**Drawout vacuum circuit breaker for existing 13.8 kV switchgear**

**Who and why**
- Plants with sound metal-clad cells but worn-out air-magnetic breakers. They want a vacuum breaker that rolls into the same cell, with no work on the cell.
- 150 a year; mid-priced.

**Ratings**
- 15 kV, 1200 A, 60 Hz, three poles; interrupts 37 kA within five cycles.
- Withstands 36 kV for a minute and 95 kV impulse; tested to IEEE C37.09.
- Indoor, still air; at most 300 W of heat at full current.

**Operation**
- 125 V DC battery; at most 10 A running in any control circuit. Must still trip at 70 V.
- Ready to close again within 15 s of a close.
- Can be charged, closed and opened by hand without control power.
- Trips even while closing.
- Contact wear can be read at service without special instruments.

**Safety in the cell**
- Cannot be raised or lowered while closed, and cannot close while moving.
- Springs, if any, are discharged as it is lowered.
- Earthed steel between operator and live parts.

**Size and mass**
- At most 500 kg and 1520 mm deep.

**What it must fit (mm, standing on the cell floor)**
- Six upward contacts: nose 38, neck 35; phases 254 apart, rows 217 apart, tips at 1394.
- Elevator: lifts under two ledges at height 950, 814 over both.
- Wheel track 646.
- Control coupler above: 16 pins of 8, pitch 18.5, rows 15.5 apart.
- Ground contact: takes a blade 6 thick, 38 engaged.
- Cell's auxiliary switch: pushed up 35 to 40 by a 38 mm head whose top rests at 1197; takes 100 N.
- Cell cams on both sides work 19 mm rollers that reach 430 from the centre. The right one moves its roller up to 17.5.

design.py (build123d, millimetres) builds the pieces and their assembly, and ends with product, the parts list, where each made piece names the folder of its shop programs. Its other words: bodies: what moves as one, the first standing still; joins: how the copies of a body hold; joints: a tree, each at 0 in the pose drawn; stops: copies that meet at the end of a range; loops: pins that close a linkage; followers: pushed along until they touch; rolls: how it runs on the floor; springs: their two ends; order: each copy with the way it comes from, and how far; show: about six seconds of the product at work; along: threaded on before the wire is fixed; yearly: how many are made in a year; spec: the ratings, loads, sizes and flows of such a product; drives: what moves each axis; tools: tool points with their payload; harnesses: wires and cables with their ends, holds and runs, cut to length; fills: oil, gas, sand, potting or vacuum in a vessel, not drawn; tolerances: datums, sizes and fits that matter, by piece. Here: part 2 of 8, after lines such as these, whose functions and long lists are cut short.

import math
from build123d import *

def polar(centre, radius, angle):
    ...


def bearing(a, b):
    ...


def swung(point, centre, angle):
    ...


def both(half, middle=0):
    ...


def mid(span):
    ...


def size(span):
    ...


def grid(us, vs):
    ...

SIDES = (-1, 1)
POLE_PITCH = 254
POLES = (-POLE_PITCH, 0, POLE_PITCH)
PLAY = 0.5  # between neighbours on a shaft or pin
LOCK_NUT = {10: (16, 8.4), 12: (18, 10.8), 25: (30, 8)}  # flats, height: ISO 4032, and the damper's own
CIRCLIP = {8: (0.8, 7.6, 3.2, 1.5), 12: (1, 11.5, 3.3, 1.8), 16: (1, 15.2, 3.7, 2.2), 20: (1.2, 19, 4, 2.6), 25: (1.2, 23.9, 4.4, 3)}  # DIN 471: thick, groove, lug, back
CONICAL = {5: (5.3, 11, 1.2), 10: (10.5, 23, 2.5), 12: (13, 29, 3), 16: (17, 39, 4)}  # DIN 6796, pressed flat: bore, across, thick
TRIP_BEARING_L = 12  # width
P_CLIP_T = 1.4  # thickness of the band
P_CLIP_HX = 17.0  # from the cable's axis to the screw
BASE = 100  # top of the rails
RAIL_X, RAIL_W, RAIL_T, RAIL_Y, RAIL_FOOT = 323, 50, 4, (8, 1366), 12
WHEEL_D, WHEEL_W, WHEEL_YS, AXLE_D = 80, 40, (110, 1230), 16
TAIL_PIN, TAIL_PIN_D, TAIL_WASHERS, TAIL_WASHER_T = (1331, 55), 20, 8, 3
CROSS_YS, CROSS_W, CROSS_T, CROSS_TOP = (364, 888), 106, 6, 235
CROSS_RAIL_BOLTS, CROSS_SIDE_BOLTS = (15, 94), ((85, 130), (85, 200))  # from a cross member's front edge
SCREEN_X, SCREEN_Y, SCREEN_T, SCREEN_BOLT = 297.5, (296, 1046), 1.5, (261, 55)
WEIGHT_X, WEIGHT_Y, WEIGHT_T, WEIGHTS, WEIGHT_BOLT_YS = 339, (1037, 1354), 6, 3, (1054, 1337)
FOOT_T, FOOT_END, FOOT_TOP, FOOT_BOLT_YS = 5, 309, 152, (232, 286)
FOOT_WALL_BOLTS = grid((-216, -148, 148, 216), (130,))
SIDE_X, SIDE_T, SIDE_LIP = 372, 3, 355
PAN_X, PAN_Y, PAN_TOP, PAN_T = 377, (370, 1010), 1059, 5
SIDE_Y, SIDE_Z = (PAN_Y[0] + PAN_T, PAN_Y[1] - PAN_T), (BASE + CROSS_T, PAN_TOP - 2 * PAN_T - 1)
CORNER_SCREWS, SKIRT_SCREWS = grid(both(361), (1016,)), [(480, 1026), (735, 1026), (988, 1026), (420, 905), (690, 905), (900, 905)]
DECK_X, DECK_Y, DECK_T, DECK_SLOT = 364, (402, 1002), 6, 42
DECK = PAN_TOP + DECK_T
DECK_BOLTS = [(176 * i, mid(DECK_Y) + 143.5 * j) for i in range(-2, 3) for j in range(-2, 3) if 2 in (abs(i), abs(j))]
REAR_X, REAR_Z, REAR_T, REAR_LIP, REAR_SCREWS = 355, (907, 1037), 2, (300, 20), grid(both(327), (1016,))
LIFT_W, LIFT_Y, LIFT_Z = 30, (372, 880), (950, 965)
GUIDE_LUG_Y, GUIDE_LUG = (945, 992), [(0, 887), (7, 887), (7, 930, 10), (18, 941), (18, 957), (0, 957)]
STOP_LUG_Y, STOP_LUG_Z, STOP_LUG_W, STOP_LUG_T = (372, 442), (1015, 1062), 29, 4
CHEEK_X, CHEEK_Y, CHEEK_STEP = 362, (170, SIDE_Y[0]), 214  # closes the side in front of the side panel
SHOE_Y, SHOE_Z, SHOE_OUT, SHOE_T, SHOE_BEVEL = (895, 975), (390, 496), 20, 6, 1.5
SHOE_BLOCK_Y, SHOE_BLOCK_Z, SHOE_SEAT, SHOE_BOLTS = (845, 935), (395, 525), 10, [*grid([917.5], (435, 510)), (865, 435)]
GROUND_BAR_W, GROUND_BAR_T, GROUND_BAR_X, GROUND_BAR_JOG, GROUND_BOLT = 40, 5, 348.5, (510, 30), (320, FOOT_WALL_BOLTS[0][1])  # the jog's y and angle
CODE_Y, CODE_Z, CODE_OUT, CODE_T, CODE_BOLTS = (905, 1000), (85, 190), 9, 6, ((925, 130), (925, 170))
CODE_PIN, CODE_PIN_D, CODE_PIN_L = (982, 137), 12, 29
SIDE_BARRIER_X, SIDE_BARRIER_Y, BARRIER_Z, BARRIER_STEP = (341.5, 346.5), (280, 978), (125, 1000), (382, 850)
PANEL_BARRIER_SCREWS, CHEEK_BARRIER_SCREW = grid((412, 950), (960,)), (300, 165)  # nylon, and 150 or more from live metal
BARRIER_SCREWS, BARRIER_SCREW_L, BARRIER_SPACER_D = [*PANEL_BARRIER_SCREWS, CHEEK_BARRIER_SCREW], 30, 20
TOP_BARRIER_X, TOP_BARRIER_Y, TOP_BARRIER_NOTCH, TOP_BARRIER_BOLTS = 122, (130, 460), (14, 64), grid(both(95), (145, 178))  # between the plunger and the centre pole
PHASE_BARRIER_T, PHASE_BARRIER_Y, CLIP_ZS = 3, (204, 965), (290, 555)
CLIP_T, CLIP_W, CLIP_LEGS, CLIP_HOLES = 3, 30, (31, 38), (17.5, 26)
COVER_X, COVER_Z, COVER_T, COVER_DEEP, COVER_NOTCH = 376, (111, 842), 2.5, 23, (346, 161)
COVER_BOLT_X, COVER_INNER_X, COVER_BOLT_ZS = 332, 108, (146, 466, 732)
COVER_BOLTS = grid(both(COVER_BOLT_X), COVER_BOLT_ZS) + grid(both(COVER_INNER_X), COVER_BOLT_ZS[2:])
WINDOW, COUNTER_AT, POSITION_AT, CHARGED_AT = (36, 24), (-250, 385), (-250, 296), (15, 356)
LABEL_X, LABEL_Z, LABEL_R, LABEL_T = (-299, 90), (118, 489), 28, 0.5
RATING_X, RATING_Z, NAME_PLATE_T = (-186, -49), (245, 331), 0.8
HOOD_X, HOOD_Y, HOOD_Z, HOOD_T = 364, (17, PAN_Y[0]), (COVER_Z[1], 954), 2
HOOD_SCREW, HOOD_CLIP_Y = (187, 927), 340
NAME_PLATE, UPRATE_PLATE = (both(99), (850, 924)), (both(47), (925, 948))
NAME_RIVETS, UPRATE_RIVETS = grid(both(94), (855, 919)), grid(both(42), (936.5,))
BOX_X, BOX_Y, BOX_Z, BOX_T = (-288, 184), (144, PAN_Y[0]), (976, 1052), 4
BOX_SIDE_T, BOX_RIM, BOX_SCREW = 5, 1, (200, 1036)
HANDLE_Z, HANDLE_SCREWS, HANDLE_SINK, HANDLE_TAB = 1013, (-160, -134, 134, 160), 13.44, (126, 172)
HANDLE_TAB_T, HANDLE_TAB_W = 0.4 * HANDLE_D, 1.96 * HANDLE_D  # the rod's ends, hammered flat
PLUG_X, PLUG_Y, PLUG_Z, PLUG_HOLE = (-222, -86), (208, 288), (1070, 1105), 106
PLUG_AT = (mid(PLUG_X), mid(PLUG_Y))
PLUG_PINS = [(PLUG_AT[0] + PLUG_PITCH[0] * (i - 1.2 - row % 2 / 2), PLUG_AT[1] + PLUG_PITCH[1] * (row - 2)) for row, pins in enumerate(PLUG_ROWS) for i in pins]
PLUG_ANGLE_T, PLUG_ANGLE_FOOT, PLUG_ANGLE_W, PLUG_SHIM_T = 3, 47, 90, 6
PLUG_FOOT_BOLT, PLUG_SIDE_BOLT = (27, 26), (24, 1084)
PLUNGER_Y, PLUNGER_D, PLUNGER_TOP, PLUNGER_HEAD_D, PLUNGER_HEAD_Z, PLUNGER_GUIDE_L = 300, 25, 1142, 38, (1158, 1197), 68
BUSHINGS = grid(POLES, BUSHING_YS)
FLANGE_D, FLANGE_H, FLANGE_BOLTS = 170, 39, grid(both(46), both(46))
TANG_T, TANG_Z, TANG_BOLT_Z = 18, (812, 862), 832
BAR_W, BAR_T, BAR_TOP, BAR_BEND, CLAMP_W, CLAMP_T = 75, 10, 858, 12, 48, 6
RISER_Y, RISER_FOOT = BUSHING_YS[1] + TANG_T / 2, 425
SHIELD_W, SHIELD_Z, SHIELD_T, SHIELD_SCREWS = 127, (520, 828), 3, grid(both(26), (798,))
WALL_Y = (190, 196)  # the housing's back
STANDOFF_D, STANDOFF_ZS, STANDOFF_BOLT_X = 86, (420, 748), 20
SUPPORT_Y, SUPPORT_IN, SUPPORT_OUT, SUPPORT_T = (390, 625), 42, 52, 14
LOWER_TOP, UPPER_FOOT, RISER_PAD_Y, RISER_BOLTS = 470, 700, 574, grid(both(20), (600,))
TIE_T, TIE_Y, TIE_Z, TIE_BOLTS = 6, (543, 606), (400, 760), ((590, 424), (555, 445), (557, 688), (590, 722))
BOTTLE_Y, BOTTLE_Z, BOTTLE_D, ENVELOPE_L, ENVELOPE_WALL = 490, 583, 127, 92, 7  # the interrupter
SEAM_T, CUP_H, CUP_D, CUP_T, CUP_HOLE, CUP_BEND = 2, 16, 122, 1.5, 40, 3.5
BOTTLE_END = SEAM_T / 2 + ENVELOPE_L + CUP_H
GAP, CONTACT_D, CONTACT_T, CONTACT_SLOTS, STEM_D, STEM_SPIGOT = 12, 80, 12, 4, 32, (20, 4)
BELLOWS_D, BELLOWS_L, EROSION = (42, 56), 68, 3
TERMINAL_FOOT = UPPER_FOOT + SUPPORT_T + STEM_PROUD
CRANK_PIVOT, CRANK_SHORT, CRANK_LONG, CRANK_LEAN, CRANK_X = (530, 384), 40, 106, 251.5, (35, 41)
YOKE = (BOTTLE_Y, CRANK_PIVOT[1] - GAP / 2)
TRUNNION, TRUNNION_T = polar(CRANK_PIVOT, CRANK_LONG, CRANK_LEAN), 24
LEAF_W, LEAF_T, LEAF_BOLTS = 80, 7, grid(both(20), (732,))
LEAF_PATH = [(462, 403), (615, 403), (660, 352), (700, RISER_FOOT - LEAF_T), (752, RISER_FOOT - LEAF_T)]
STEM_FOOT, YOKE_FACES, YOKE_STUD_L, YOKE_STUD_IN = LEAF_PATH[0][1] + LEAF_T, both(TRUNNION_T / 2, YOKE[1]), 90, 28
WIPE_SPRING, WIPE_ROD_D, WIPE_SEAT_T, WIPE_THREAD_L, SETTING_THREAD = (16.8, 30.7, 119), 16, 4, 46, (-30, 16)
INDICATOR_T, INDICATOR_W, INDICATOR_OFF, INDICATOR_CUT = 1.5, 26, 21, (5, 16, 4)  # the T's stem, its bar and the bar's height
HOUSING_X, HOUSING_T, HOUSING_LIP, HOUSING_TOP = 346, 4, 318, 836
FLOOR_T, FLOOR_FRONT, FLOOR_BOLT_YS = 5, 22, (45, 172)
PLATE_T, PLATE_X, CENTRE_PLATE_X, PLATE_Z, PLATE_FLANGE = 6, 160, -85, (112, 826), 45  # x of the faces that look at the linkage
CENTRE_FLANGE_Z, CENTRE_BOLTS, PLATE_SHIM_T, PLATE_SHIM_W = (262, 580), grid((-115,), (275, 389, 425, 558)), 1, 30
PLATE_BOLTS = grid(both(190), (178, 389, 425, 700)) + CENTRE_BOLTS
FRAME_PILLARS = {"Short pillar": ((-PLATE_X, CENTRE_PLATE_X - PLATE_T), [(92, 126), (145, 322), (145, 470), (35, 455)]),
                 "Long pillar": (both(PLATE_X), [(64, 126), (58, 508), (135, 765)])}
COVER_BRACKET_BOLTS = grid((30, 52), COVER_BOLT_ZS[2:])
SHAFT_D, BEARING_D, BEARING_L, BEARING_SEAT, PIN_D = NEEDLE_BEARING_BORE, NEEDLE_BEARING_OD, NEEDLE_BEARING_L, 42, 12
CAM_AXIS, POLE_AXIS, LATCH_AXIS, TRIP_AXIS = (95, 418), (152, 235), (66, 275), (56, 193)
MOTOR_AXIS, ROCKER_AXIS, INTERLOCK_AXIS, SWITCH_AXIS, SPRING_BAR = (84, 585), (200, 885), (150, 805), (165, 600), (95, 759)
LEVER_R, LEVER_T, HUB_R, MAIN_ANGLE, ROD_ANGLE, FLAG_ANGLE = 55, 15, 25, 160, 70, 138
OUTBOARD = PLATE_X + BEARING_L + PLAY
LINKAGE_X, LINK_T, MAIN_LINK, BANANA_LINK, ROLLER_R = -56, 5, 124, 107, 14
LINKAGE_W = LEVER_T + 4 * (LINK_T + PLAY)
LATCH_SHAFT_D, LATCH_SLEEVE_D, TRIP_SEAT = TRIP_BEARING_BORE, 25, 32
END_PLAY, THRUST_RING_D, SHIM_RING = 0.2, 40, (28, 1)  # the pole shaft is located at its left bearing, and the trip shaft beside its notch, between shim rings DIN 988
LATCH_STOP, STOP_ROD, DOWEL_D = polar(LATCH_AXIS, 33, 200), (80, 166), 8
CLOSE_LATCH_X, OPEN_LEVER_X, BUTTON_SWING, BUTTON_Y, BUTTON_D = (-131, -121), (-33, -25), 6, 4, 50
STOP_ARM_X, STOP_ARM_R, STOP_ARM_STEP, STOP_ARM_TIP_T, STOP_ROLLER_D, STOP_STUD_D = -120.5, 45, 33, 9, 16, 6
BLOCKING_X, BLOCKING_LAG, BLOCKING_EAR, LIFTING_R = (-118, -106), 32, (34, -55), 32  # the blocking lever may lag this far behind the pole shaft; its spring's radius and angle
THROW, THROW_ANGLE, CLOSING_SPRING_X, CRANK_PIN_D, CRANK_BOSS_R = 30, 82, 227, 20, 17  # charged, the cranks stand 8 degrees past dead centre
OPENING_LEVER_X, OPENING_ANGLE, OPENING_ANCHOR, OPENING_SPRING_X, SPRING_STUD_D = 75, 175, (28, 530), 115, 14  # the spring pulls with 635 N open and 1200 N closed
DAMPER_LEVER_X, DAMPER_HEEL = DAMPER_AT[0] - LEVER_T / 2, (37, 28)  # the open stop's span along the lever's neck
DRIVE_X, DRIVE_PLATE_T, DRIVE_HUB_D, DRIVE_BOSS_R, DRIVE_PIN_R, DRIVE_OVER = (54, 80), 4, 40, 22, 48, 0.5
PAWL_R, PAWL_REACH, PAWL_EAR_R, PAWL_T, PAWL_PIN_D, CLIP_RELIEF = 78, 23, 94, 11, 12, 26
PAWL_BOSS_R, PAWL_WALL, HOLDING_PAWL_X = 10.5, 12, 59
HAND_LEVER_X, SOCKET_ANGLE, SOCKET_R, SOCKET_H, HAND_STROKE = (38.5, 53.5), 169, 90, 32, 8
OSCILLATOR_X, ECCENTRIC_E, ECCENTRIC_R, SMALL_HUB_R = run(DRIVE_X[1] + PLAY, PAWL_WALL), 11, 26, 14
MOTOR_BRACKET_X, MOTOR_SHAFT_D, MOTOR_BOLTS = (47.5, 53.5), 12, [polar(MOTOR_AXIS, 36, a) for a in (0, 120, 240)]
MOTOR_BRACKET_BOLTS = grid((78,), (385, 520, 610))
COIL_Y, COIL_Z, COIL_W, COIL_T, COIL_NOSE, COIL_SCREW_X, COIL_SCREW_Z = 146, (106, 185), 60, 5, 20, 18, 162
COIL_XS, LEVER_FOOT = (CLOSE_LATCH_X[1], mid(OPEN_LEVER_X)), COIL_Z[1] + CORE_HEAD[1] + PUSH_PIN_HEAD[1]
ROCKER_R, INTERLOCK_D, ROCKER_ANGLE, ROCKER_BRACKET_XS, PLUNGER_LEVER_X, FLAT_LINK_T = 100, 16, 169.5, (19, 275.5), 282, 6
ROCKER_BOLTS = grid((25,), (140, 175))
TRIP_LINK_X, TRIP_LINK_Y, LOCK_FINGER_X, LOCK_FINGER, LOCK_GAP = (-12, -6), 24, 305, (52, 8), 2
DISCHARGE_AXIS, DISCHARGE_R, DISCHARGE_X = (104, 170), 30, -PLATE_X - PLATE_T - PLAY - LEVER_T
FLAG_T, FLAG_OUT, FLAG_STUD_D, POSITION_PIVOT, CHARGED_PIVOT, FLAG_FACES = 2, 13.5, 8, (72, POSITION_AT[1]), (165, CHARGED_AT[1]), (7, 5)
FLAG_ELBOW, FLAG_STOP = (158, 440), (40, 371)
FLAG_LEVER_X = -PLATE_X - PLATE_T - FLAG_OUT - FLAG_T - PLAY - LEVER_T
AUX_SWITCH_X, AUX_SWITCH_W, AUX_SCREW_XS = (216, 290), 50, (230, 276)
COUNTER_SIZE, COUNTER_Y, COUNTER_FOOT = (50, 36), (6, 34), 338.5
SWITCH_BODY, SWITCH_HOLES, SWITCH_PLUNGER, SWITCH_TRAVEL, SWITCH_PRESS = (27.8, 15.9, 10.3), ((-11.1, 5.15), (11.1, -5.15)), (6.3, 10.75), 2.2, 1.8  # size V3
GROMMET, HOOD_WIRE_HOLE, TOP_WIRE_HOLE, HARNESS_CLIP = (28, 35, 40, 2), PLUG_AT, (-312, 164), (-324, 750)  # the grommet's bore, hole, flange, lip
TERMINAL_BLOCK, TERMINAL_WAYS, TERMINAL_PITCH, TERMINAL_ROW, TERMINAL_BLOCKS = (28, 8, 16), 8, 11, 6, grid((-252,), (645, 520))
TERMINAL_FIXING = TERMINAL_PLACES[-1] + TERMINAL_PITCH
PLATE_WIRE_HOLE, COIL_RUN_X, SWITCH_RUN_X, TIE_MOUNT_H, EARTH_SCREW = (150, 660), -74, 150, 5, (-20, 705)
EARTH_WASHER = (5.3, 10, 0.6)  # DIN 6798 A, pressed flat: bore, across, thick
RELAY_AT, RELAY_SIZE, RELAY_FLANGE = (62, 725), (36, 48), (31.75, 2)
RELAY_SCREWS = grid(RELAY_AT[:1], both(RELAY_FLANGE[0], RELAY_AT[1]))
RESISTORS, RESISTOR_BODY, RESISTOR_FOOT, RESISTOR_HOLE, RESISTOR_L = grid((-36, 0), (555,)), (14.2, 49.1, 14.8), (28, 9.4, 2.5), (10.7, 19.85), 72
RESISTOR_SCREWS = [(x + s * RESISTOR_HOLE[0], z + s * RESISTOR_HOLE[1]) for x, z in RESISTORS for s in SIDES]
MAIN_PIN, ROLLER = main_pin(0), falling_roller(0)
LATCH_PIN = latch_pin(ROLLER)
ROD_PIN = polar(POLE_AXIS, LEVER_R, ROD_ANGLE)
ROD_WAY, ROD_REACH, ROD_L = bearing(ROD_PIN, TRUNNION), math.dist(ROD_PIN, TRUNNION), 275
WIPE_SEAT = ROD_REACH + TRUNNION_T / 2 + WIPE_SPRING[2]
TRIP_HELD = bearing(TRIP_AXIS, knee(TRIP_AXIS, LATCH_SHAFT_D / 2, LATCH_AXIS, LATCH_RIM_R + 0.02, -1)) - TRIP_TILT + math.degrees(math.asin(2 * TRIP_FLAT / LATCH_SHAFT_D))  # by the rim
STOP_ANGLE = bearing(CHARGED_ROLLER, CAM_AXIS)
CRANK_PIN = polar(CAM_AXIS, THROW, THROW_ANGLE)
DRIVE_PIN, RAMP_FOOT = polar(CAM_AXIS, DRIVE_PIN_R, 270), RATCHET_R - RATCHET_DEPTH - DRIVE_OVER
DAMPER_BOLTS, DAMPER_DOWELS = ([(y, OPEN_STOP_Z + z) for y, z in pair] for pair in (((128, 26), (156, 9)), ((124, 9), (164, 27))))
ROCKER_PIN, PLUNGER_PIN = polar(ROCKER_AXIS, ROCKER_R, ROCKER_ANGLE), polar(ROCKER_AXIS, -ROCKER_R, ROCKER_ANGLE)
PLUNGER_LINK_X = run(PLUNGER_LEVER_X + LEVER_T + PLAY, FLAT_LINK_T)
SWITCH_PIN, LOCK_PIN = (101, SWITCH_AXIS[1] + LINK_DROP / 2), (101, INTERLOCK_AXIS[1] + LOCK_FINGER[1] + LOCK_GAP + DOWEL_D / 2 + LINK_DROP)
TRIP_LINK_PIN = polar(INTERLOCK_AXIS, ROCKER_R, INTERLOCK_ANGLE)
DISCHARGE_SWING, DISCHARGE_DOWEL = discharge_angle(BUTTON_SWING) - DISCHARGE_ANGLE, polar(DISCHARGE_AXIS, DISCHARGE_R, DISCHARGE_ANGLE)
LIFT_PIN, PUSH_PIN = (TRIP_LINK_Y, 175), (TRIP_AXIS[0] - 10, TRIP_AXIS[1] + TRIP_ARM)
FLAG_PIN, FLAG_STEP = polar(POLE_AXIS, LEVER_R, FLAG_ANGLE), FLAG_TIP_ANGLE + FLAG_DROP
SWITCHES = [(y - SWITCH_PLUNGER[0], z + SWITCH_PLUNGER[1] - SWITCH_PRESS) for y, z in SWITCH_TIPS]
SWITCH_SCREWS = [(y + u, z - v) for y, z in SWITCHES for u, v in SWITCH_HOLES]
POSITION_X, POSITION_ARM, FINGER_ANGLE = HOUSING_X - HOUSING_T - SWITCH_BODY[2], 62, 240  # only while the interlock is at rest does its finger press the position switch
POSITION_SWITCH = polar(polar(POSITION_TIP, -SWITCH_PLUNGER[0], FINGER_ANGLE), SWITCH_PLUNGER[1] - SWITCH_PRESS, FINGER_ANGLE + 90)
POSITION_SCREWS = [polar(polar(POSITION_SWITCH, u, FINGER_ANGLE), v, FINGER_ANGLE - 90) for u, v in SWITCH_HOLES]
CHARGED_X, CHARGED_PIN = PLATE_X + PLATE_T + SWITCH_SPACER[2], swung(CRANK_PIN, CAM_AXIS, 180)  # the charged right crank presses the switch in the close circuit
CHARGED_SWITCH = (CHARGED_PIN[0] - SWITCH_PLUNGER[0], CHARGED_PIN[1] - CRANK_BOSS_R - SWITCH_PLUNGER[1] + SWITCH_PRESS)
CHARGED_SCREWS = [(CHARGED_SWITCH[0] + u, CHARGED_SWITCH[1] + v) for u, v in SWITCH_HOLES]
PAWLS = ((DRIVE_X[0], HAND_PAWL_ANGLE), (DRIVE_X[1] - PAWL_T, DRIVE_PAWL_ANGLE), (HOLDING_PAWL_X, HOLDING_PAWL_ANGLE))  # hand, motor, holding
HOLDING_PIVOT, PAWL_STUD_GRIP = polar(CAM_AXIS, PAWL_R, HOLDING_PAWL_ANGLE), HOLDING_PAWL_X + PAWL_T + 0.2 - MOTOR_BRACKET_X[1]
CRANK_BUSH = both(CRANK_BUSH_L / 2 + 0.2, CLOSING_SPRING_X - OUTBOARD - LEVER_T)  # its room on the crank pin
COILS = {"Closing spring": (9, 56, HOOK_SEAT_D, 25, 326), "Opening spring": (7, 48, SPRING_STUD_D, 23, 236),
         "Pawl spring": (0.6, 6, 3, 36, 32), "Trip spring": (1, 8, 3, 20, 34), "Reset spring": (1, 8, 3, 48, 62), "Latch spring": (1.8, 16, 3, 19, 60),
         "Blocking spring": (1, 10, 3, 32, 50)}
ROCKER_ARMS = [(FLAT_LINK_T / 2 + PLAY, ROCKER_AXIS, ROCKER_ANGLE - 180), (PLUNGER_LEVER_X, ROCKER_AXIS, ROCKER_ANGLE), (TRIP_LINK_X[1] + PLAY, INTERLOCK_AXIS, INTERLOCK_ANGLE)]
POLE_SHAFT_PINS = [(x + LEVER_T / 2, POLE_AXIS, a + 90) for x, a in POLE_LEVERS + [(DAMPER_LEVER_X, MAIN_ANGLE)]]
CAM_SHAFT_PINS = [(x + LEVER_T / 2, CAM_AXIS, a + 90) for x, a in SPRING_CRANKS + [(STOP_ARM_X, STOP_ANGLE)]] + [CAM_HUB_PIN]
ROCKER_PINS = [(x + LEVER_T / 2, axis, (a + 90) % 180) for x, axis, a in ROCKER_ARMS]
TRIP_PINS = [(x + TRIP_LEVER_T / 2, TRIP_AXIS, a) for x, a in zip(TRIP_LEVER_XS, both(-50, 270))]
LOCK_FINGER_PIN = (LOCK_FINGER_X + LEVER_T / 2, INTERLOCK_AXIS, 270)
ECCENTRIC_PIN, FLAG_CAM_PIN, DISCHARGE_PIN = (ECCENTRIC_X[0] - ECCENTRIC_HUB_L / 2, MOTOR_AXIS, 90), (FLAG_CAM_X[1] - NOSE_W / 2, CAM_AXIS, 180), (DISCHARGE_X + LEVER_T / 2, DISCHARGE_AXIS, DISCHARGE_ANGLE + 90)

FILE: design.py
TRIP_SHIMS = [(CENTRE_PLATE_X + END_PLAY, 1), (CENTRE_PLATE_X - TRIP_BEARING_L - END_PLAY, -1)]


# ---------------------------------------------------------------- features

CUT = Mode.SUBTRACT


class Datum:
    """A piece's own origin in the machine. Its methods add features to the open BuildPart from the machine's sizes.
    A feature runs along an axis over a span; its sketch is in (y, z) for x, in (x, z) for y and in (x, y) for z."""

    def __init__(self, x=0, y=0, z=0):
        self.origin = Vector(x, y, z)

    def push(self, axis, span, sketch, mode=Mode.ADD):
        low, high = sorted(span)
        plane = {"x": Plane.YZ.offset(low), "y": Plane.XZ.offset(-high), "z": Plane.XY.offset(low)}[axis]
        plane = Plane(plane.origin - self.origin, plane.x_dir, plane.z_dir)
        extrude(plane * sketch, high - low, dir=plane.z_dir, mode=mode)

    def pad(self, axis, span, corners, mode=Mode.ADD):
        self.push(axis, span, outline(corners), mode)

    def block(self, x, y, z, mode=Mode.ADD):
        self.pad("z", z, rect(x, y), mode)

    def rounds(self, axis, span, centres, d, mode=Mode.ADD):
        with BuildSketch() as circles:
            with Locations(*centres):
                Circle(d / 2)
        self.push(axis, span, circles.sketch, mode)

    def holes(self, axis, span, centres, d):
        self.rounds(axis, span, centres, d, CUT)

    def arms(self, axis, span, *chains, mode=Mode.ADD):
        """A lever or slot: each chain is a row of circles (u, v, radius), joined by their tangents."""
        with BuildSketch() as lever:
            for chain in chains:
                for a, b in zip(chain, chain[1:]):
                    way, flare = bearing(a, b), math.degrees(math.acos((a[2] - b[2]) / math.dist(a[:2], b[:2])))
                    with BuildLine():
                        ThreePointArc(*[polar(a, a[2], way + k) for k in (flare, 180, -flare)])
                        Line(polar(a, a[2], way - flare), polar(b, b[2], way - flare))
                        ThreePointArc(*[polar(b, b[2], way + k) for k in (-flare, 0, flare)])
                        Line(polar(b, b[2], way + flare), polar(a, a[2], way + flare))
                    make_face()
        self.push(axis, span, lever.sketch, mode)

    def fold(self, axis, span, path, t, radius=None):
        """Bent sheet or bar: the metal lies to the left of the path; the inside radius is one thickness."""
        ways = [bearing(a, b) for a, b in zip(path, path[1:])]
        right, left, inside = [], [], radius or t
        for point, before, after in zip(path, ways[:1] + ways, ways + ways[-1:]):
            turn = (after - before + 180) % 360 - 180
            radii = (0, 0) if turn == 0 else (inside + t, inside) if turn > 0 else (inside, inside + t)
            right.append((*point, radii[0]))
            left.append((*polar(point, t / math.cos(math.radians(turn / 2)), before + turn / 2 + 90), radii[1]))
        self.pad(axis, span, right + left[::-1])

    def arc_slot(self, span, centre, start, sweep, width):
        """A slot along x in which a fixed pin at start ends a lever's swing about centre."""
        with BuildSketch() as slot:
            SlotArc(Edge.make_three_point_arc(*[swung(start, centre, sweep * k / 2) for k in range(3)]), width)
        self.push("x", span, slot.sketch, CUT)

    def blend(self, part, radius):
        """Rounds the inside corners of a plate that lies square to x."""
        def inside(edge):
            return sum(part.is_inside(edge.center() + Vector(0, *polar((0, 0), 0.05, a))) for a in range(5, 360, 10)) > 19

        fillet([edge for edge in part.edges().filter_by(Axis.X) if inside(edge)], radius)

    def cross_hole(self, x, centre, angle, d, length):
        """A hole square to x through a point (y, z), at an angle from +y toward +z."""
        with Locations(Location(Vector(x, *centre) - self.origin, (angle - 90, 0, 0))):
            Cylinder(d / 2, length, mode=CUT)


def outline(corners):
    """A polygon; a third number on a corner is its radius."""
    points = [c[:2] for c in corners]
    if sum(a[0] * b[1] - a[1] * b[0] for a, b in zip(points, points[1:] + points[:1])) < 0:
        points.reverse()
    with BuildSketch() as shape:
        Polygon(*points, align=None)
        for radius in sorted({c[2] for c in corners if len(c) > 2 and c[2]}):
            spots = [c[:2] for c in corners if len(c) > 2 and c[2] == radius]
            fillet([v for v in shape.vertices() if any(math.dist((v.X, v.Y), s) < 1e-4 for s in spots)], radius)
    return shape.sketch


def rect(u, v, radius=0):
    return [(u[0], v[0], radius), (u[1], v[0], radius), (u[1], v[1], radius), (u[0], v[1], radius)]


def turned(profile, mode=Mode.ADD):
    """Revolves a half section (radius, z) about z."""
    revolve(Plane.XZ * outline(profile), Axis.Z, mode=mode)


def bar(d, z0, z1, edge=0.5):
    """A round bar along z with both ends chamfered."""
    turned([(0, z0), (d / 2 - edge, z0), (d / 2, z0 + edge), (d / 2, z1 - edge), (d / 2 - edge, z1), (0, z1)])


def ring(bore, d, z0, z1, mode=Mode.ADD):
    turned(rect((bore / 2, d / 2), (z0, z1)), mode)


def clip_groove(d, z, way=1):
    """The DIN 471 groove for a circlip that stands on z."""
    thick, floor = CIRCLIP[d][:2]
    ring(floor, d + 2, z - 0.05 * way, z + (thick + 0.05) * way, CUT)


def hexagon(flats, z0, z1, mode=Mode.ADD):
    OWN.pad("z", (z0, z1), [polar((0, 0), flats / math.sqrt(3), a) for a in range(0, 360, 60)], mode)


def rims(part, radius):
    """The round edges of this radius, in groups along x."""
    return part.edges().filter_by(GeomType.CIRCLE).filter_by(lambda edge: math.isclose(edge.radius, radius)).group_by(Axis.X)


def sleeve(bore, d, length):
    """A plain tube along z from 0: a spacer, a washer, or the room that a spring or bellows takes."""
    with BuildPart() as piece:
        ring(bore, d, 0, length)
    return piece.part


OWN = Datum()


# ---------------------------------------------------------------- places

RIGHT, LEFT, BACK, FRONT, UP, DOWN = (1, 0, 0), (-1, 0, 0), (0, 1, 0), (0, -1, 0), (0, 0, 1), (0, 0, -1)


def on(x, y, z, way=UP):
    """A place whose own z points the given way."""
    return Plane((x, y, z), BACK if way[0] else RIGHT, way).location


def out(side):
    return (side, 0, 0)


def slant(angle):
    return (0, *polar((0, 0), 1, angle))


def swivel(x, centre, angle=0):
    return Location((x, *centre), (angle, 0, 0))


def each_pole(*places):
    return [Pos(x, 0, 0) * place for x in POLES for place in places]


def on_rod(along):
    return each_pole(on(0, *polar(ROD_PIN, along, ROD_WAY), slant(ROD_WAY)))


def in_bottle(z, way=UP):
    return on(0, BOTTLE_Y, BOTTLE_Z + z, way)


def hook_ends(name, a, b):
    """The two ends of an extension spring that is hooked round pins at a and b."""
    wire, _, pin, *_ = COILS[name.rpartition("-")[0]]
    return polar(a, (pin + wire) / 2, bearing(b, a)), polar(b, (pin + wire) / 2, bearing(a, b))


def datum(name):
    """The origin of a piece that is drawn where its first copy stands; in a pole, x counts from the pole's middle."""
    x, y, z = PLACES[name][0].position
    return Datum(0 if x == POLES[0] else x, y, z)


RAIL_BOLTS = grid(both(RAIL_X), [y + k for y in CROSS_YS for k in CROSS_RAIL_BOLTS])
SCREEN_BOLTS = grid(both(SCREEN_BOLT[0]), [y + SCREEN_BOLT[1] for y in CROSS_YS])
SIDE_BOLTS = [(y + k, z) for y in CROSS_YS for k, z in CROSS_SIDE_BOLTS]
ELEMENT_BOLTS = grid(both(RAIL_X), FLOOR_BOLT_YS + FOOT_BOLT_YS)
WEIGHT_BOLTS = grid(both(RAIL_X), WEIGHT_BOLT_YS)
PLUG_FOOT_BOLTS = grid(both(size(PLUG_X) / 2 + PLUG_FOOT_BOLT[0], PLUG_AT[0]), both(PLUG_FOOT_BOLT[1], PLUG_AT[1]))
BUSHING_BOLTS = [(x + u, y + v) for x, y in BUSHINGS for u, v in FLANGE_BOLTS]
STANDOFF_BOLTS = [(x, z) for z in STANDOFF_ZS for x in both(STANDOFF_BOLT_X)]
CLIP_X = (POLE_PITCH + PHASE_BARRIER_T) / 2
CLIP_WALL_BOLTS = grid(both(CLIP_X + CLIP_HOLES[0]), CLIP_ZS)
HOOD_CLIP_SCREW = (HOOD_CLIP_Y, HOOD_Z[1] - HOOD_T - CLIP_HOLES[0])
COIL_SCREWS = [(x + s * COIL_SCREW_X, COIL_SCREW_Z) for x in COIL_XS for s in SIDES]
COUNTER_TOP = COUNTER_AT[1] + COUNTER_SIZE[1] / 2
COUNTER_SCREWS = grid(both(16, COUNTER_AT[0]), (mid(COUNTER_Y),))
TOP_BOLTS = [(x + s * u + (s < 0) * PLATE_T, v) for x, s in zip(ROCKER_BRACKET_XS, (1, -1)) for u, v in ROCKER_BOLTS]
TERMINAL_SCREWS, HARNESS_SCREW = [(x, z + k) for x, z in TERMINAL_BLOCKS for k in both(TERMINAL_FIXING)], (HARNESS_CLIP[0] + P_CLIP_HX, HARNESS_CLIP[1])
SIDE_IN, RAIL_UNDER, FLOOR = SIDE_X - SIDE_T, BASE - RAIL_T, BASE + FLOOR_T
LIMIT_SWITCHES = [*[on(PLATE_X, *p, LEFT) for p in SWITCHES], on(HOUSING_X - HOUSING_T, *POSITION_SWITCH, LEFT) * Rot(0, 0, -FINGER_ANGLE), on(CHARGED_X, *CHARGED_SWITCH, RIGHT)]
PILLARS = [on(PLATE_X, *OPENING_ANCHOR, LEFT), on(CENTRE_PLATE_X, *LATCH_STOP, RIGHT), on(MOTOR_BRACKET_X[1], *HOLDING_PIVOT, RIGHT)]
CRANK_PINS = [on(s * (OUTBOARD + LEVER_T), *CRANK_PIN, out(s)) for s in SIDES]
STOP_ROLLER = [on(STOP_ARM_X, *polar(CAM_AXIS, STOP_ARM_R, STOP_ANGLE), LEFT)]
JACKS = grid(both(PLATE_X + PLATE_T / 2), SPRING_BAR[:1])
BELLOWS_FOOT = CUP_T - BOTTLE_END
LINK_XS = [LINKAGE_X + s * (LEVER_T / 2 + k * (LINK_T + PLAY) - LINK_T / 2) - LINK_T / 2 for k in (1, 2) for s in SIDES]

# Headed pins with a circlip: diameter, grip, head diameter and height, places
PINS = {
    "Axle": (AXLE_D, RAIL_W + PLAY, 22, 4, [on(s * (RAIL_X + RAIL_W / 2), y, WHEEL_D / 2, out(s)) for s in SIDES for y in WHEEL_YS]),
    "Tail pin": (TAIL_PIN_D, RAIL_W + TAIL_WASHERS * TAIL_WASHER_T + 0.2, 35, 8, [on(s * (RAIL_X - RAIL_W / 2 - TAIL_WASHERS * TAIL_WASHER_T), *TAIL_PIN, out(-s)) for s in SIDES]),
    "Link pin": (PIN_D, LINKAGE_W + 0.2, 18, 3, [on(x - LINKAGE_W / 2, *p, LEFT) for x, p in [*grid(POLES, [ROD_PIN]), *grid([LINKAGE_X], [MAIN_PIN, LATCH_PIN])]]),
    "Roller pin": (PIN_D, LINKAGE_W + 0.2, 18, 3, [on(LINKAGE_X - LINKAGE_W / 2, *ROLLER, LEFT)]),
    "Pivot pin": (PIN_D, 2 * SUPPORT_OUT + PLAY, 18, 3, each_pole(on(-SUPPORT_OUT, *CRANK_PIVOT, LEFT))),
    "Arm pin": (PIN_D, LEVER_T + PLAY + FLAT_LINK_T + 0.3, 18, 3, [on(PLUNGER_LEVER_X, *MAIN_PIN, LEFT), on(PLUNGER_LEVER_X, *ROCKER_PIN, LEFT),
                on(ROCKER_ARMS[0][0] + LEVER_T, *PLUNGER_PIN, RIGHT), on(ROCKER_ARMS[2][0] + LEVER_T, *TRIP_LINK_PIN, RIGHT)]),
    "Flag pin": (PIN_D, LEVER_T + FLAG_T + 2 * PLAY, 18, 3, [on(FLAG_LEVER_X, *FLAG_PIN, LEFT)]),
    "Pawl pin": (PAWL_PIN_D, PAWL_T + PLAY + PAWL_WALL + 0.2, 16, 1.5, [on(x + (s > 0) * PAWL_T, *polar(CAM_AXIS, PAWL_R, a), out(s)) for (x, a), s in zip(PAWLS, (1, -1))]),
}

# Flange bolts: thread, length, places
BOLTS = {
    "Rail bolt": (8, 20, [on(*p, RAIL_UNDER, DOWN) for p in RAIL_BOLTS]),
    "Screen bolt": (8, 20, [on(*p, BASE - SCREEN_T, DOWN) for p in SCREEN_BOLTS]),
    "Counterweight bolt": (8, 30, [on(*p, BASE + WEIGHTS * WEIGHT_T) for p in WEIGHT_BOLTS]),
    "Element bolt": (8, 20, [on(*p, FLOOR) for p in ELEMENT_BOLTS]),
    "Foot bolt": (8, 10, [on(x, WALL_Y[1] + FOOT_T, z, BACK) for x, z in FOOT_WALL_BOLTS]),
    "Side bolt": (8, 20, [on(s * SIDE_X, *p, out(s)) for s in SIDES for p in SIDE_BOLTS]),
    "Deck bolt": (8, 12, [on(*p, DECK) for p in DECK_BOLTS]),
    "Shoe bolt": (10, 40, [on(SIDE_X + SHOE_OUT + SHOE_T, *SHOE_BOLTS[0], RIGHT)]),
    "Shoe block bolt": (10, 30, [on(SIDE_X + SHOE_SEAT, *p, RIGHT) for p in SHOE_BOLTS[1:]]),
    "Ground bolt": (8, 16, [on(GROUND_BOLT[0], WALL_Y[1] + FOOT_T + GROUND_BAR_T, GROUND_BOLT[1], BACK)]),
    "Code bolt": (8, 25, [on(-SIDE_X - CODE_OUT - CODE_T, *p, LEFT) for p in CODE_BOLTS]),
    "Top barrier bolt": (6, 10, [on(*p, HOUSING_TOP + PHASE_BARRIER_T) for p in TOP_BARRIER_BOLTS]),
    "Clip bolt": (6, 10, [on(x, WALL_Y[1] + CLIP_T, z, BACK) for x, z in CLIP_WALL_BOLTS]),
    "Phase barrier bolt": (6, 16, [on(s * (CLIP_X - PHASE_BARRIER_T), WALL_Y[1] + CLIP_HOLES[1], z, out(-s)) for s in SIDES for z in CLIP_ZS]),
    "Cover bolt": (8, 10, [on(x, 0, z, FRONT) for x, z in COVER_BOLTS]),
    "Plug foot bolt": (8, 25, [on(*p, BOX_Z[1] - BOX_T, DOWN) for p in PLUG_FOOT_BOLTS]),
    "Plug bolt": (6, 20, [on(x + s * PLUG_ANGLE_T, y, PLUG_SIDE_BOLT[1], out(s)) for s, x in zip(SIDES, PLUG_X) for y in both(PLUG_SIDE_BOLT[0], PLUG_AT[1])]),
    "Bushing bolt": (10, 30, [on(*p, PAN_TOP, DOWN) for p in BUSHING_BOLTS]),
    "Tang bolt": (12, 55, [on(x, y - TANG_T / 2, TANG_BOLT_Z, FRONT) for x, y in BUSHINGS]),
    "Support bolt": (10, 40, each_pole(*[on(x, SUPPORT_Y[0] + SUPPORT_T, z, BACK) for x, z in STANDOFF_BOLTS])),
    "Standoff bolt": (10, 30, each_pole(*[on(x, WALL_Y[0], z, FRONT) for x, z in STANDOFF_BOLTS])),
    "Tie bolt": (8, 16, each_pole(*[on(s * (SUPPORT_OUT + TIE_T), *p, out(s)) for s in SIDES for p in TIE_BOLTS])),
    "Stem bolt": (16, 40, each_pole(on(0, BOTTLE_Y, TERMINAL_FOOT + BAR_T + CONICAL[16][2]))),
    "Riser bolt": (8, 40, each_pole(*[on(*p, RISER_FOOT + 40) for p in RISER_BOLTS])),
    "Leaf bolt": (10, 20, each_pole(*[on(*p, RISER_FOOT - LEAF_T - CONICAL[10][2], DOWN) for p in LEAF_BOLTS])),
    "Plate bolt": (8, 16, [on(x, WALL_Y[0] - PLATE_T - PLATE_SHIM_T * ((x, z) in CENTRE_BOLTS), z, FRONT) for x, z in PLATE_BOLTS + MOTOR_BRACKET_BOLTS]),
    "Frame bolt": (8, 20, [on(span[s > 0] + s * PLATE_T, *p, out(s)) for s in SIDES for span, spots in FRAME_PILLARS.values() for p in spots]),
    "Cover bracket bolt": (6, 12, [on(s * (PLATE_X - HOUSING_T), *p, out(-s)) for s in SIDES for p in COVER_BRACKET_BOLTS]),
    "Motor bolt": (6, 16, [on(MOTOR_BRACKET_X[1], *p, RIGHT) for p in MOTOR_BOLTS]),
    "Damper bolt": (8, 20, [on(-PLATE_X - PLATE_T, *p, LEFT) for p in DAMPER_BOLTS]),
    "Rocker bolt": (8, 20, [on(*p, HOUSING_TOP + PLATE_T) for p in TOP_BOLTS]),
    "Auxiliary switch bolt": (6, 16, [on(x, WALL_Y[1], SWITCH_AXIS[1], BACK) for x in AUX_SCREW_XS]),
}

# Pan head screws: thread, length, places
SCREWS = {
    "Rear plate screw": (6, 10, [on(x, PAN_Y[1] + REAR_T, z, BACK) for x, z in REAR_SCREWS]),
    "Hood screw": (6, 8, [on(s * HOOD_X, *HOOD_SCREW, out(s)) for s in SIDES]),
    "Cheek screw": (6, 16, [on(s * CHEEK_X, *HOOD_CLIP_SCREW, out(s)) for s in SIDES]),
    "Box screw": (6, 10, [on(BOX_X[1], *BOX_SCREW, RIGHT)]),
    "Shield screw": (5, 12, each_pole(*[on(x, RISER_Y - SHIELD_T - CONICAL[5][2], z, FRONT) for x, z in SHIELD_SCREWS])),
    "Coil screw": (6, 12, [on(x, WALL_Y[1], z, BACK) for x, z in COIL_SCREWS]),
    "Counter screw": (4, 8, [on(*p, COUNTER_TOP + CLIP_T) for p in COUNTER_SCREWS]),
    "Switch screw": (3, 20, [on(PLATE_X - SWITCH_BODY[2], *p, LEFT) for p in SWITCH_SCREWS] + [on(POSITION_X, *p, LEFT) for p in POSITION_SCREWS]),
    "Charged switch screw": (3, 35, [on(CHARGED_X + SWITCH_BODY[2], *p, RIGHT) for p in CHARGED_SCREWS]),
    "Terminal block screw": (4, 16, [on(x, WALL_Y[0] - TERMINAL_BLOCK[1], z, FRONT) for x, z in TERMINAL_SCREWS]),
    "Relay screw": (4, 8, [on(x, WALL_Y[0] - RELAY_FLANGE[1], z, FRONT) for x, z in RELAY_SCREWS]),
    "Resistor screw": (3, 8, [on(x, WALL_Y[0] - RESISTOR_FOOT[2], z, FRONT) for x, z in RESISTOR_SCREWS]),
    "Earth screw": (5, 10, [on(EARTH_SCREW[0], WALL_Y[0] - EARTH_WASHER[2], EARTH_SCREW[1], FRONT)]),
    "Harness clip screw": (5, 10, [on(HARNESS_SCREW[0], WALL_Y[0] - 2 * P_CLIP_T - 0.2, HARNESS_SCREW[1], FRONT)]),
}


def behind(places, grip):
    """The nut or circlip at the far end of each bolt or pin."""
    return [place * Location((0, 0, -grip), (180, 0, 0)) for place in places]


# Flange nuts: thread, places
NUTS = {name + " nut": (size_[0], behind(size_[-1], grip)) for name, size_, grip in [
    ("Rail", BOLTS["Rail bolt"], RAIL_T + CROSS_T), ("Screen", BOLTS["Screen bolt"], SCREEN_T + CROSS_T),
    ("Counterweight", BOLTS["Counterweight bolt"], WEIGHTS * WEIGHT_T + RAIL_T), ("Element", BOLTS["Element bolt"], FLOOR_T + RAIL_T),
    ("Side", BOLTS["Side bolt"], SIDE_T + CROSS_T), ("Phase barrier", BOLTS["Phase barrier bolt"], PHASE_BARRIER_T + CLIP_T),
    ("Plug", BOLTS["Plug foot bolt"], BOX_T + PLUG_SHIM_T + PLUG_ANGLE_T), ("Tang", BOLTS["Tang bolt"], TANG_T + BAR_T + CLAMP_T + CONICAL[12][2]),
    ("Cheek", SCREWS["Cheek screw"], SIDE_T + CLIP_T), ("Rocker", BOLTS["Rocker bolt"], PLATE_T + HOUSING_T), ("Pillar", (12, PILLARS), PLATE_T),
    ("Stop roller", (STOP_STUD_D, STOP_ROLLER), STOP_ARM_TIP_T)]}
NUTS["Shoe nut"] = (10, [on(SIDE_IN - k, *p, LEFT) for k, p in zip((0, 0, GROUND_BAR_T), SHOE_BOLTS)])
NUTS["Wipe nut"] = (12, on_rod(WIPE_SEAT + WIPE_SEAT_T + INDICATOR_T))
NUTS["Setting nut"] = (12, on_rod(ROD_L))
NUTS["Yoke nut"] = (12, each_pole(on(0, BOTTLE_Y, YOKE_FACES[0] - CONICAL[12][2], DOWN)))

# Conical washers keep the bolted current joints tight: thread, places
WASHERS = {name + " washer": (d, [place * Pos(0, 0, -CONICAL[d][2]) for place in places])
           for name, (d, *_, places) in (("Tang", NUTS["Tang nut"]), ("Yoke", NUTS["Yoke nut"]), ("Leaf", BOLTS["Leaf bolt"]), ("Stem", BOLTS["Stem bolt"]), ("Shield", SCREWS["Shield screw"]))}

# Circlips on shafts: shaft diameter, axis, and the x and way of each
SHAFT_CLIPS = {
    "Cam shaft": (SHAFT_D, CAM_AXIS, [(HAND_LEVER_X[0] - 0.2, -1), (OSCILLATOR_X[1] + 0.2, 1)]),
    "Latch shaft": (LATCH_SHAFT_D, LATCH_AXIS, [(-PLATE_X - PLATE_T - 0.2, -1), (LINKAGE_X + LEVER_T / 2 + 0.2, 1), (OPEN_LEVER_X[0] - 0.2, -1), (OPEN_LEVER_X[1] + 0.2, 1)]),
    "Trip shaft": (LATCH_SHAFT_D, TRIP_AXIS, [(TRIP_LINK_X[1] + 0.2, 1), *[(x + s * SHIM_RING[1], s) for x, s in TRIP_SHIMS]]),
    "Stop rod": (DOWEL_D, STOP_ROD, [(-PLATE_X - PLATE_T - 0.2, -1), (CENTRE_PLATE_X + 0.2, 1)]),
    "Interlock shaft": (INTERLOCK_D, INTERLOCK_AXIS, [(-PLATE_X - PLATE_T - PLAY, -1)]),
    "Discharge shaft": (INTERLOCK_D, DISCHARGE_AXIS, [(-PLATE_X + PLAY, 1)]),
}
FLAG_STUDS = [on(-PLATE_X - PLATE_T, *POSITION_PIVOT, LEFT), on(PLATE_X, *CHARGED_PIVOT, LEFT)]
CLIPS = {name + " circlip": (d, behind(places, grip)) for name, (d, grip, *_, places) in PINS.items()}
CLIPS |= {name + " circlip": (d, [on(x, *axis, out(s)) for x, s in seats]) for name, (d, axis, seats) in SHAFT_CLIPS.items()}
CLIPS["Flag circlip"] = (FLAG_STUD_D, [place * Pos(0, 0, FLAG_OUT + FLAG_T + 0.2) for place in FLAG_STUDS])
CLIPS["Pawl stud circlip"] = (PAWL_PIN_D, [PILLARS[2] * Pos(0, 0, PAWL_STUD_GRIP)])
CLIPS["Crank pin circlip"] = (CRANK_PIN_D, [place * Pos(0, 0, CRANK_BUSH[1]) for place in CRANK_PINS])

# Dowel pins: length, places
DOWELS = {
    "Damper dowel": (20, [on(-PLATE_X - PLATE_T, *p, RIGHT) for p in DAMPER_DOWELS]),
    "Discharge dowel": (60, [on(DISCHARGE_X, *DISCHARGE_DOWEL, RIGHT)]),
    "Switch finger": (80, [on(POSITION_X + SWITCH_BODY[2] / 2, *polar(INTERLOCK_AXIS, 2 - INTERLOCK_D / 2, FINGER_ANGLE), slant(FINGER_ANGLE))]),
    "Lifting dowel": (45, [on(DAMPER_LEVER_X, *polar(POLE_AXIS, LIFTING_R, MAIN_ANGLE), RIGHT)]),
    "Flag stop": (24, [on(PLATE_X + PLATE_T, *FLAG_STOP, LEFT)]),
    "Ratchet pin": (size(DRIVE_X), [on(DRIVE_X[0], *DRIVE_PIN, RIGHT)]),
    "Drive dowel": (16, [on(OPEN_LEVER_X[0], *PUSH_PIN, RIGHT), on(TRIP_LINK_X[1] + 2, *LIFT_PIN, LEFT), on(PLUNGER_LINK_X[1], *SWITCH_PIN, LEFT), on(PLUNGER_LINK_X[0], *LOCK_PIN, RIGHT)]),
}

# Slotted spring pins: diameter, length, places
SPRING_PINS = {name: (d, length, [on(x, *axis, slant(a)) for x, axis, a in pins]) for name, d, length, pins in [
    ("Lever spring pin", 8, 50, POLE_SHAFT_PINS + ROCKER_PINS[:2]), ("Crank spring pin", 8, 50, CAM_SHAFT_PINS), ("Flag cam spring pin", 5, 60, [FLAG_CAM_PIN]),
    ("Arm spring pin", 5, 28, ROCKER_PINS[2:] + [(x, axis, a + TRIP_HELD) for x, axis, a in TRIP_PINS] + [ECCENTRIC_PIN, DISCHARGE_PIN, LOCK_FINGER_PIN])]}

PLACES = {
    "Rail": [Pos(x, RAIL_Y[0], BASE) for x in both(RAIL_X)],
    "Wheel": [on(x, y, WHEEL_D / 2, RIGHT) for x, y in grid(both(RAIL_X), WHEEL_YS)],
    "Tail washer": [on(s * (RAIL_X - RAIL_W / 2 - k * TAIL_WASHER_T), *TAIL_PIN, out(-s)) for s in SIDES for k in range(TAIL_WASHERS)],
    "Cross member": [Pos(0, y, BASE) for y in CROSS_YS],
    "Floor screen": [Pos(0, SCREEN_Y[0], BASE - SCREEN_T)],
    "Counterweight": [Pos(0, mid(WEIGHT_Y), BASE + k * WEIGHT_T) for k in range(WEIGHTS)],
    "Foot angle": [Pos(0, WALL_Y[1], BASE)],
    "Left side panel": [Pos(-SIDE_X, SIDE_Y[0], SIDE_Z[0])],
    "Right side panel": [Pos(SIDE_X, SIDE_Y[0], SIDE_Z[0])],
    "Cheek": [Pos(x, CHEEK_Y[0], SIDE_Z[0]) for x in (-CHEEK_X, CHEEK_X - SIDE_T)],
    "Top pan": [Pos(0, PAN_Y[0], PAN_TOP)],
    "Button screw": [on(s * PAN_X, *p, out(s)) for s in SIDES for p in SKIRT_SCREWS] + [on(x, y, z, way) for y, way in zip(PAN_Y, (FRONT, BACK)) for x, z in CORNER_SCREWS],
    "Skirt nut": [on(s * SIDE_IN, *p, out(-s)) for s in SIDES for p in SKIRT_SCREWS],  # the lifted breaker hangs on these
    "Deck": [Pos(0, mid(DECK_Y), PAN_TOP)],
    "Rear plate": [Pos(0, PAN_Y[1], REAR_Z[1])],
    "Lift rail": [Pos(x, LIFT_Y[0], LIFT_Z[0]) for x in both(PAN_X + LIFT_W / 2)],
    "Guide lug": [Location((s * PAN_X, mid(GUIDE_LUG_Y), GUIDE_LUG[0][1]), (0, 0, 90 - 90 * s)) for s in SIDES],
    "Stop lug": [Pos(PAN_X, STOP_LUG_Y[0], STOP_LUG_Z[1])],
    "Shoe block": [Pos(SIDE_X, *SHOE_BOLTS[0])],
    "Ground shoe": [Pos(SIDE_X + SHOE_OUT, *SHOE_BOLTS[0])],
    "Ground bar": [Pos(SIDE_IN, *SHOE_BOLTS[2])],
    "Code plate": [Pos(-SIDE_X - CODE_OUT - CODE_T, *CODE_PIN)],
    "Code spacer": [on(-SIDE_X, *p, LEFT) for p in CODE_BOLTS],
    "Code pin": [on(-SIDE_X - CODE_OUT - CODE_T, *CODE_PIN, LEFT)],
    "Side barrier": [Pos(x, SIDE_BARRIER_Y[0], BARRIER_Z[0]) for x in (-SIDE_BARRIER_X[1], SIDE_BARRIER_X[0])],
    "Barrier spacer": [on(s * SIDE_BARRIER_X[1], *p, out(s)) for s in SIDES for p in PANEL_BARRIER_SCREWS],
    "Cheek spacer": [on(s * SIDE_BARRIER_X[1], *CHEEK_BARRIER_SCREW, out(s)) for s in SIDES],
    "Barrier screw": [on(s * SIDE_BARRIER_X[0], *p, out(-s)) for s in SIDES for p in BARRIER_SCREWS],
    "Top barrier": [Pos(0, TOP_BARRIER_Y[0], HOUSING_TOP)],
    "Phase barrier": [Pos(x - PHASE_BARRIER_T / 2, PHASE_BARRIER_Y[0], BARRIER_Z[0]) for x in both(POLE_PITCH / 2)],
    "Angle clip": [Location((s * CLIP_X, WALL_Y[1], z), (0, 90 - 90 * s, 0)) for s in SIDES for z in CLIP_ZS]
    + [Plane((s * (CHEEK_X - SIDE_T), HOOD_CLIP_Y, HOOD_Z[1] - HOOD_T), DOWN, (0, s, 0)).location for s in SIDES],
    "Front cover": [Pos(0, 0, COVER_Z[0])],
    "Panel label": [Pos(LABEL_X[0], 0, LABEL_Z[0])],
    "Rating plate": [Pos(RATING_X[0], -LABEL_T, RATING_Z[0])],
    "Hood": [Pos(0, HOOD_Y[0], HOOD_Z[1])],
    "Name plate": [Pos(0, HOOD_Y[0], NAME_PLATE[1][0])],
    "Uprate plate": [Pos(0, HOOD_Y[0], UPRATE_PLATE[1][0])],
    "Plate rivet": [on(x, HOOD_Y[0] - NAME_PLATE_T, z, FRONT) for x, z in NAME_RIVETS + UPRATE_RIVETS],
    "Plug box": [Pos(0, BOX_Y[0], BOX_Z[1])],
    "Box side": [Pos(x, BOX_Y[0], BOX_Z[0]) for x in (BOX_X[0], BOX_X[1] - BOX_SIDE_T)],
    "Handle": [Pos(0, BOX_Y[0], HANDLE_Z)],
    "Handle screw": [on(x, BOX_Y[0] - HANDLE_TAB_T, HANDLE_Z, FRONT) for x in HANDLE_SCREWS],
    "Plug block": [Pos(*PLUG_AT, PLUG_Z[0])],
    "Plug pin": [on(*p, PLUG_Z[1]) for p in PLUG_PINS],
    "Plug angle": [Location((x, PLUG_AT[1], BOX_Z[1] + PLUG_SHIM_T), (0, 0, 90 - 90 * s)) for s, x in zip(SIDES, PLUG_X)],
    "Plug shim": [Pos(x + s * PLUG_FOOT_BOLT[0], PLUG_AT[1], BOX_Z[1]) for s, x in zip(SIDES, PLUG_X)],
    "Plunger guide": [on(0, PLUNGER_Y, BOX_Z[1] - BOX_T)],
    "Plunger": [on(0, PLUNGER_Y, PLUNGER_PIN[1])],
    "Plunger head": [on(0, PLUNGER_Y, PLUNGER_HEAD_Z[0])],
    "Plunger nut": [on(0, PLUNGER_Y, PLUNGER_HEAD_Z[0] - LOCK_NUT[12][1])],
    "Bushing": [on(*p, DECK) for p in BUSHINGS],
    "Primary stud": [on(*p, DECK) for p in BUSHINGS],
    "Bushing insert": [on(*p, DECK) for p in BUSHING_BOLTS],
    "Clamp plate": [on(x, y + TANG_T / 2 + BAR_T, TANG_BOLT_Z) for x, y in BUSHINGS],
    "Riser": each_pole(Pos(0, RISER_Y, RISER_FOOT)),
    "Riser shield": each_pole(Pos(0, RISER_Y, SHIELD_Z[0])),
    "Upper terminal": each_pole(Pos(0, BOTTLE_Y, TERMINAL_FOOT)),
    "Support spring": each_pole(on(0, BOTTLE_Y, UPPER_FOOT + SUPPORT_T)),
    "Standoff": each_pole(*[on(0, WALL_Y[1], z, BACK) for z in STANDOFF_ZS]),
    "Standoff insert": each_pole(*[on(x, y, z, way) for x, z in STANDOFF_BOLTS for y, way in ((WALL_Y[1], BACK), (SUPPORT_Y[0], FRONT))]),
    "Lower support": each_pole(Pos(0, BOTTLE_Y, LOWER_TOP)),
    "Upper support": each_pole(Pos(0, BOTTLE_Y, UPPER_FOOT)),
    "Tie bar": each_pole(*[Pos(x, TIE_Y[0], TIE_Z[0]) for x in (-SUPPORT_OUT - TIE_T, SUPPORT_OUT)]),
    "Envelope": each_pole(in_bottle(-SEAM_T / 2, DOWN), in_bottle(SEAM_T / 2)),
    "End cup": each_pole(in_bottle(-BOTTLE_END), in_bottle(BOTTLE_END, DOWN)),
    "End shield": each_pole(in_bottle(BELLOWS_FOOT), in_bottle(-BELLOWS_FOOT, DOWN)),
    "Centre shield": each_pole(in_bottle(0), in_bottle(0, DOWN)),
    "Contact": each_pole(in_bottle(GAP / 2)),
    "Moving contact": each_pole(in_bottle(-GAP / 2, DOWN)),
    "Fixed stem": each_pole(in_bottle(GAP / 2 + CONTACT_T)),
    "Moving stem": each_pole(on(0, BOTTLE_Y, STEM_FOOT)),
    "Bellows": each_pole(in_bottle(BELLOWS_FOOT)),
    "Bellows shield": each_pole(in_bottle(BELLOWS_FOOT + BELLOWS_L + 4, DOWN)),
    "Stem guide": each_pole(on(0, BOTTLE_Y, LOWER_TOP)),
    "Leaf connector": each_pole(Pos(0, BOTTLE_Y, LEAF_PATH[0][1])),
    "Stem yoke": each_pole(on(0, *YOKE)),
    "Yoke spacer": each_pole(on(0, BOTTLE_Y, YOKE_FACES[1])),
    "Yoke stud": each_pole(on(0, BOTTLE_Y, STEM_FOOT + YOKE_STUD_IN - YOKE_STUD_L, DOWN)),
    "Bell crank": each_pole(*[Pos(x, *CRANK_PIVOT) for x in (-CRANK_X[1], CRANK_X[0])]),
    "Crank hub": each_pole(on(0, *CRANK_PIVOT, RIGHT)),
    "Trunnion": on_rod(ROD_REACH),
    "Push rod": on_rod(0),
    "Wipe rod": on_rod(ROD_L),
    "Wipe spring": on_rod(ROD_REACH + TRUNNION_T / 2),
    "Spring seat": on_rod(WIPE_SEAT),
    "Wipe indicator": on_rod(WIPE_SEAT + WIPE_SEAT_T),
    "Housing floor": [Pos(0, WALL_Y[1], BASE)],
    "Housing back": [Pos(0, WALL_Y[0], FLOOR)],
    "Left housing side": [Pos(-HOUSING_X, COVER_T, FLOOR)],
    "Right housing side": [Pos(HOUSING_X, COVER_T, FLOOR)],
    "Housing top": [Pos(0, WALL_Y[0], HOUSING_TOP - HOUSING_T)],
    "Left mechanism plate": [Pos(-PLATE_X, *CAM_AXIS)],
    "Centre mechanism plate": [Pos(CENTRE_PLATE_X, *CAM_AXIS)],
    "Right mechanism plate": [Pos(PLATE_X, *CAM_AXIS)],
    **{name: [on(span[0], *p, RIGHT) for p in spots] for name, (span, spots) in FRAME_PILLARS.items()},
    "Plate shim": [Pos(CENTRE_BOLTS[0][0], WALL_Y[0], CENTRE_FLANGE_Z[0])],
    "Cover bracket": [Location((s * PLATE_X, COVER_T, COVER_BOLT_ZS[2]), (0, 90 + 90 * s, 0)) for s in SIDES],
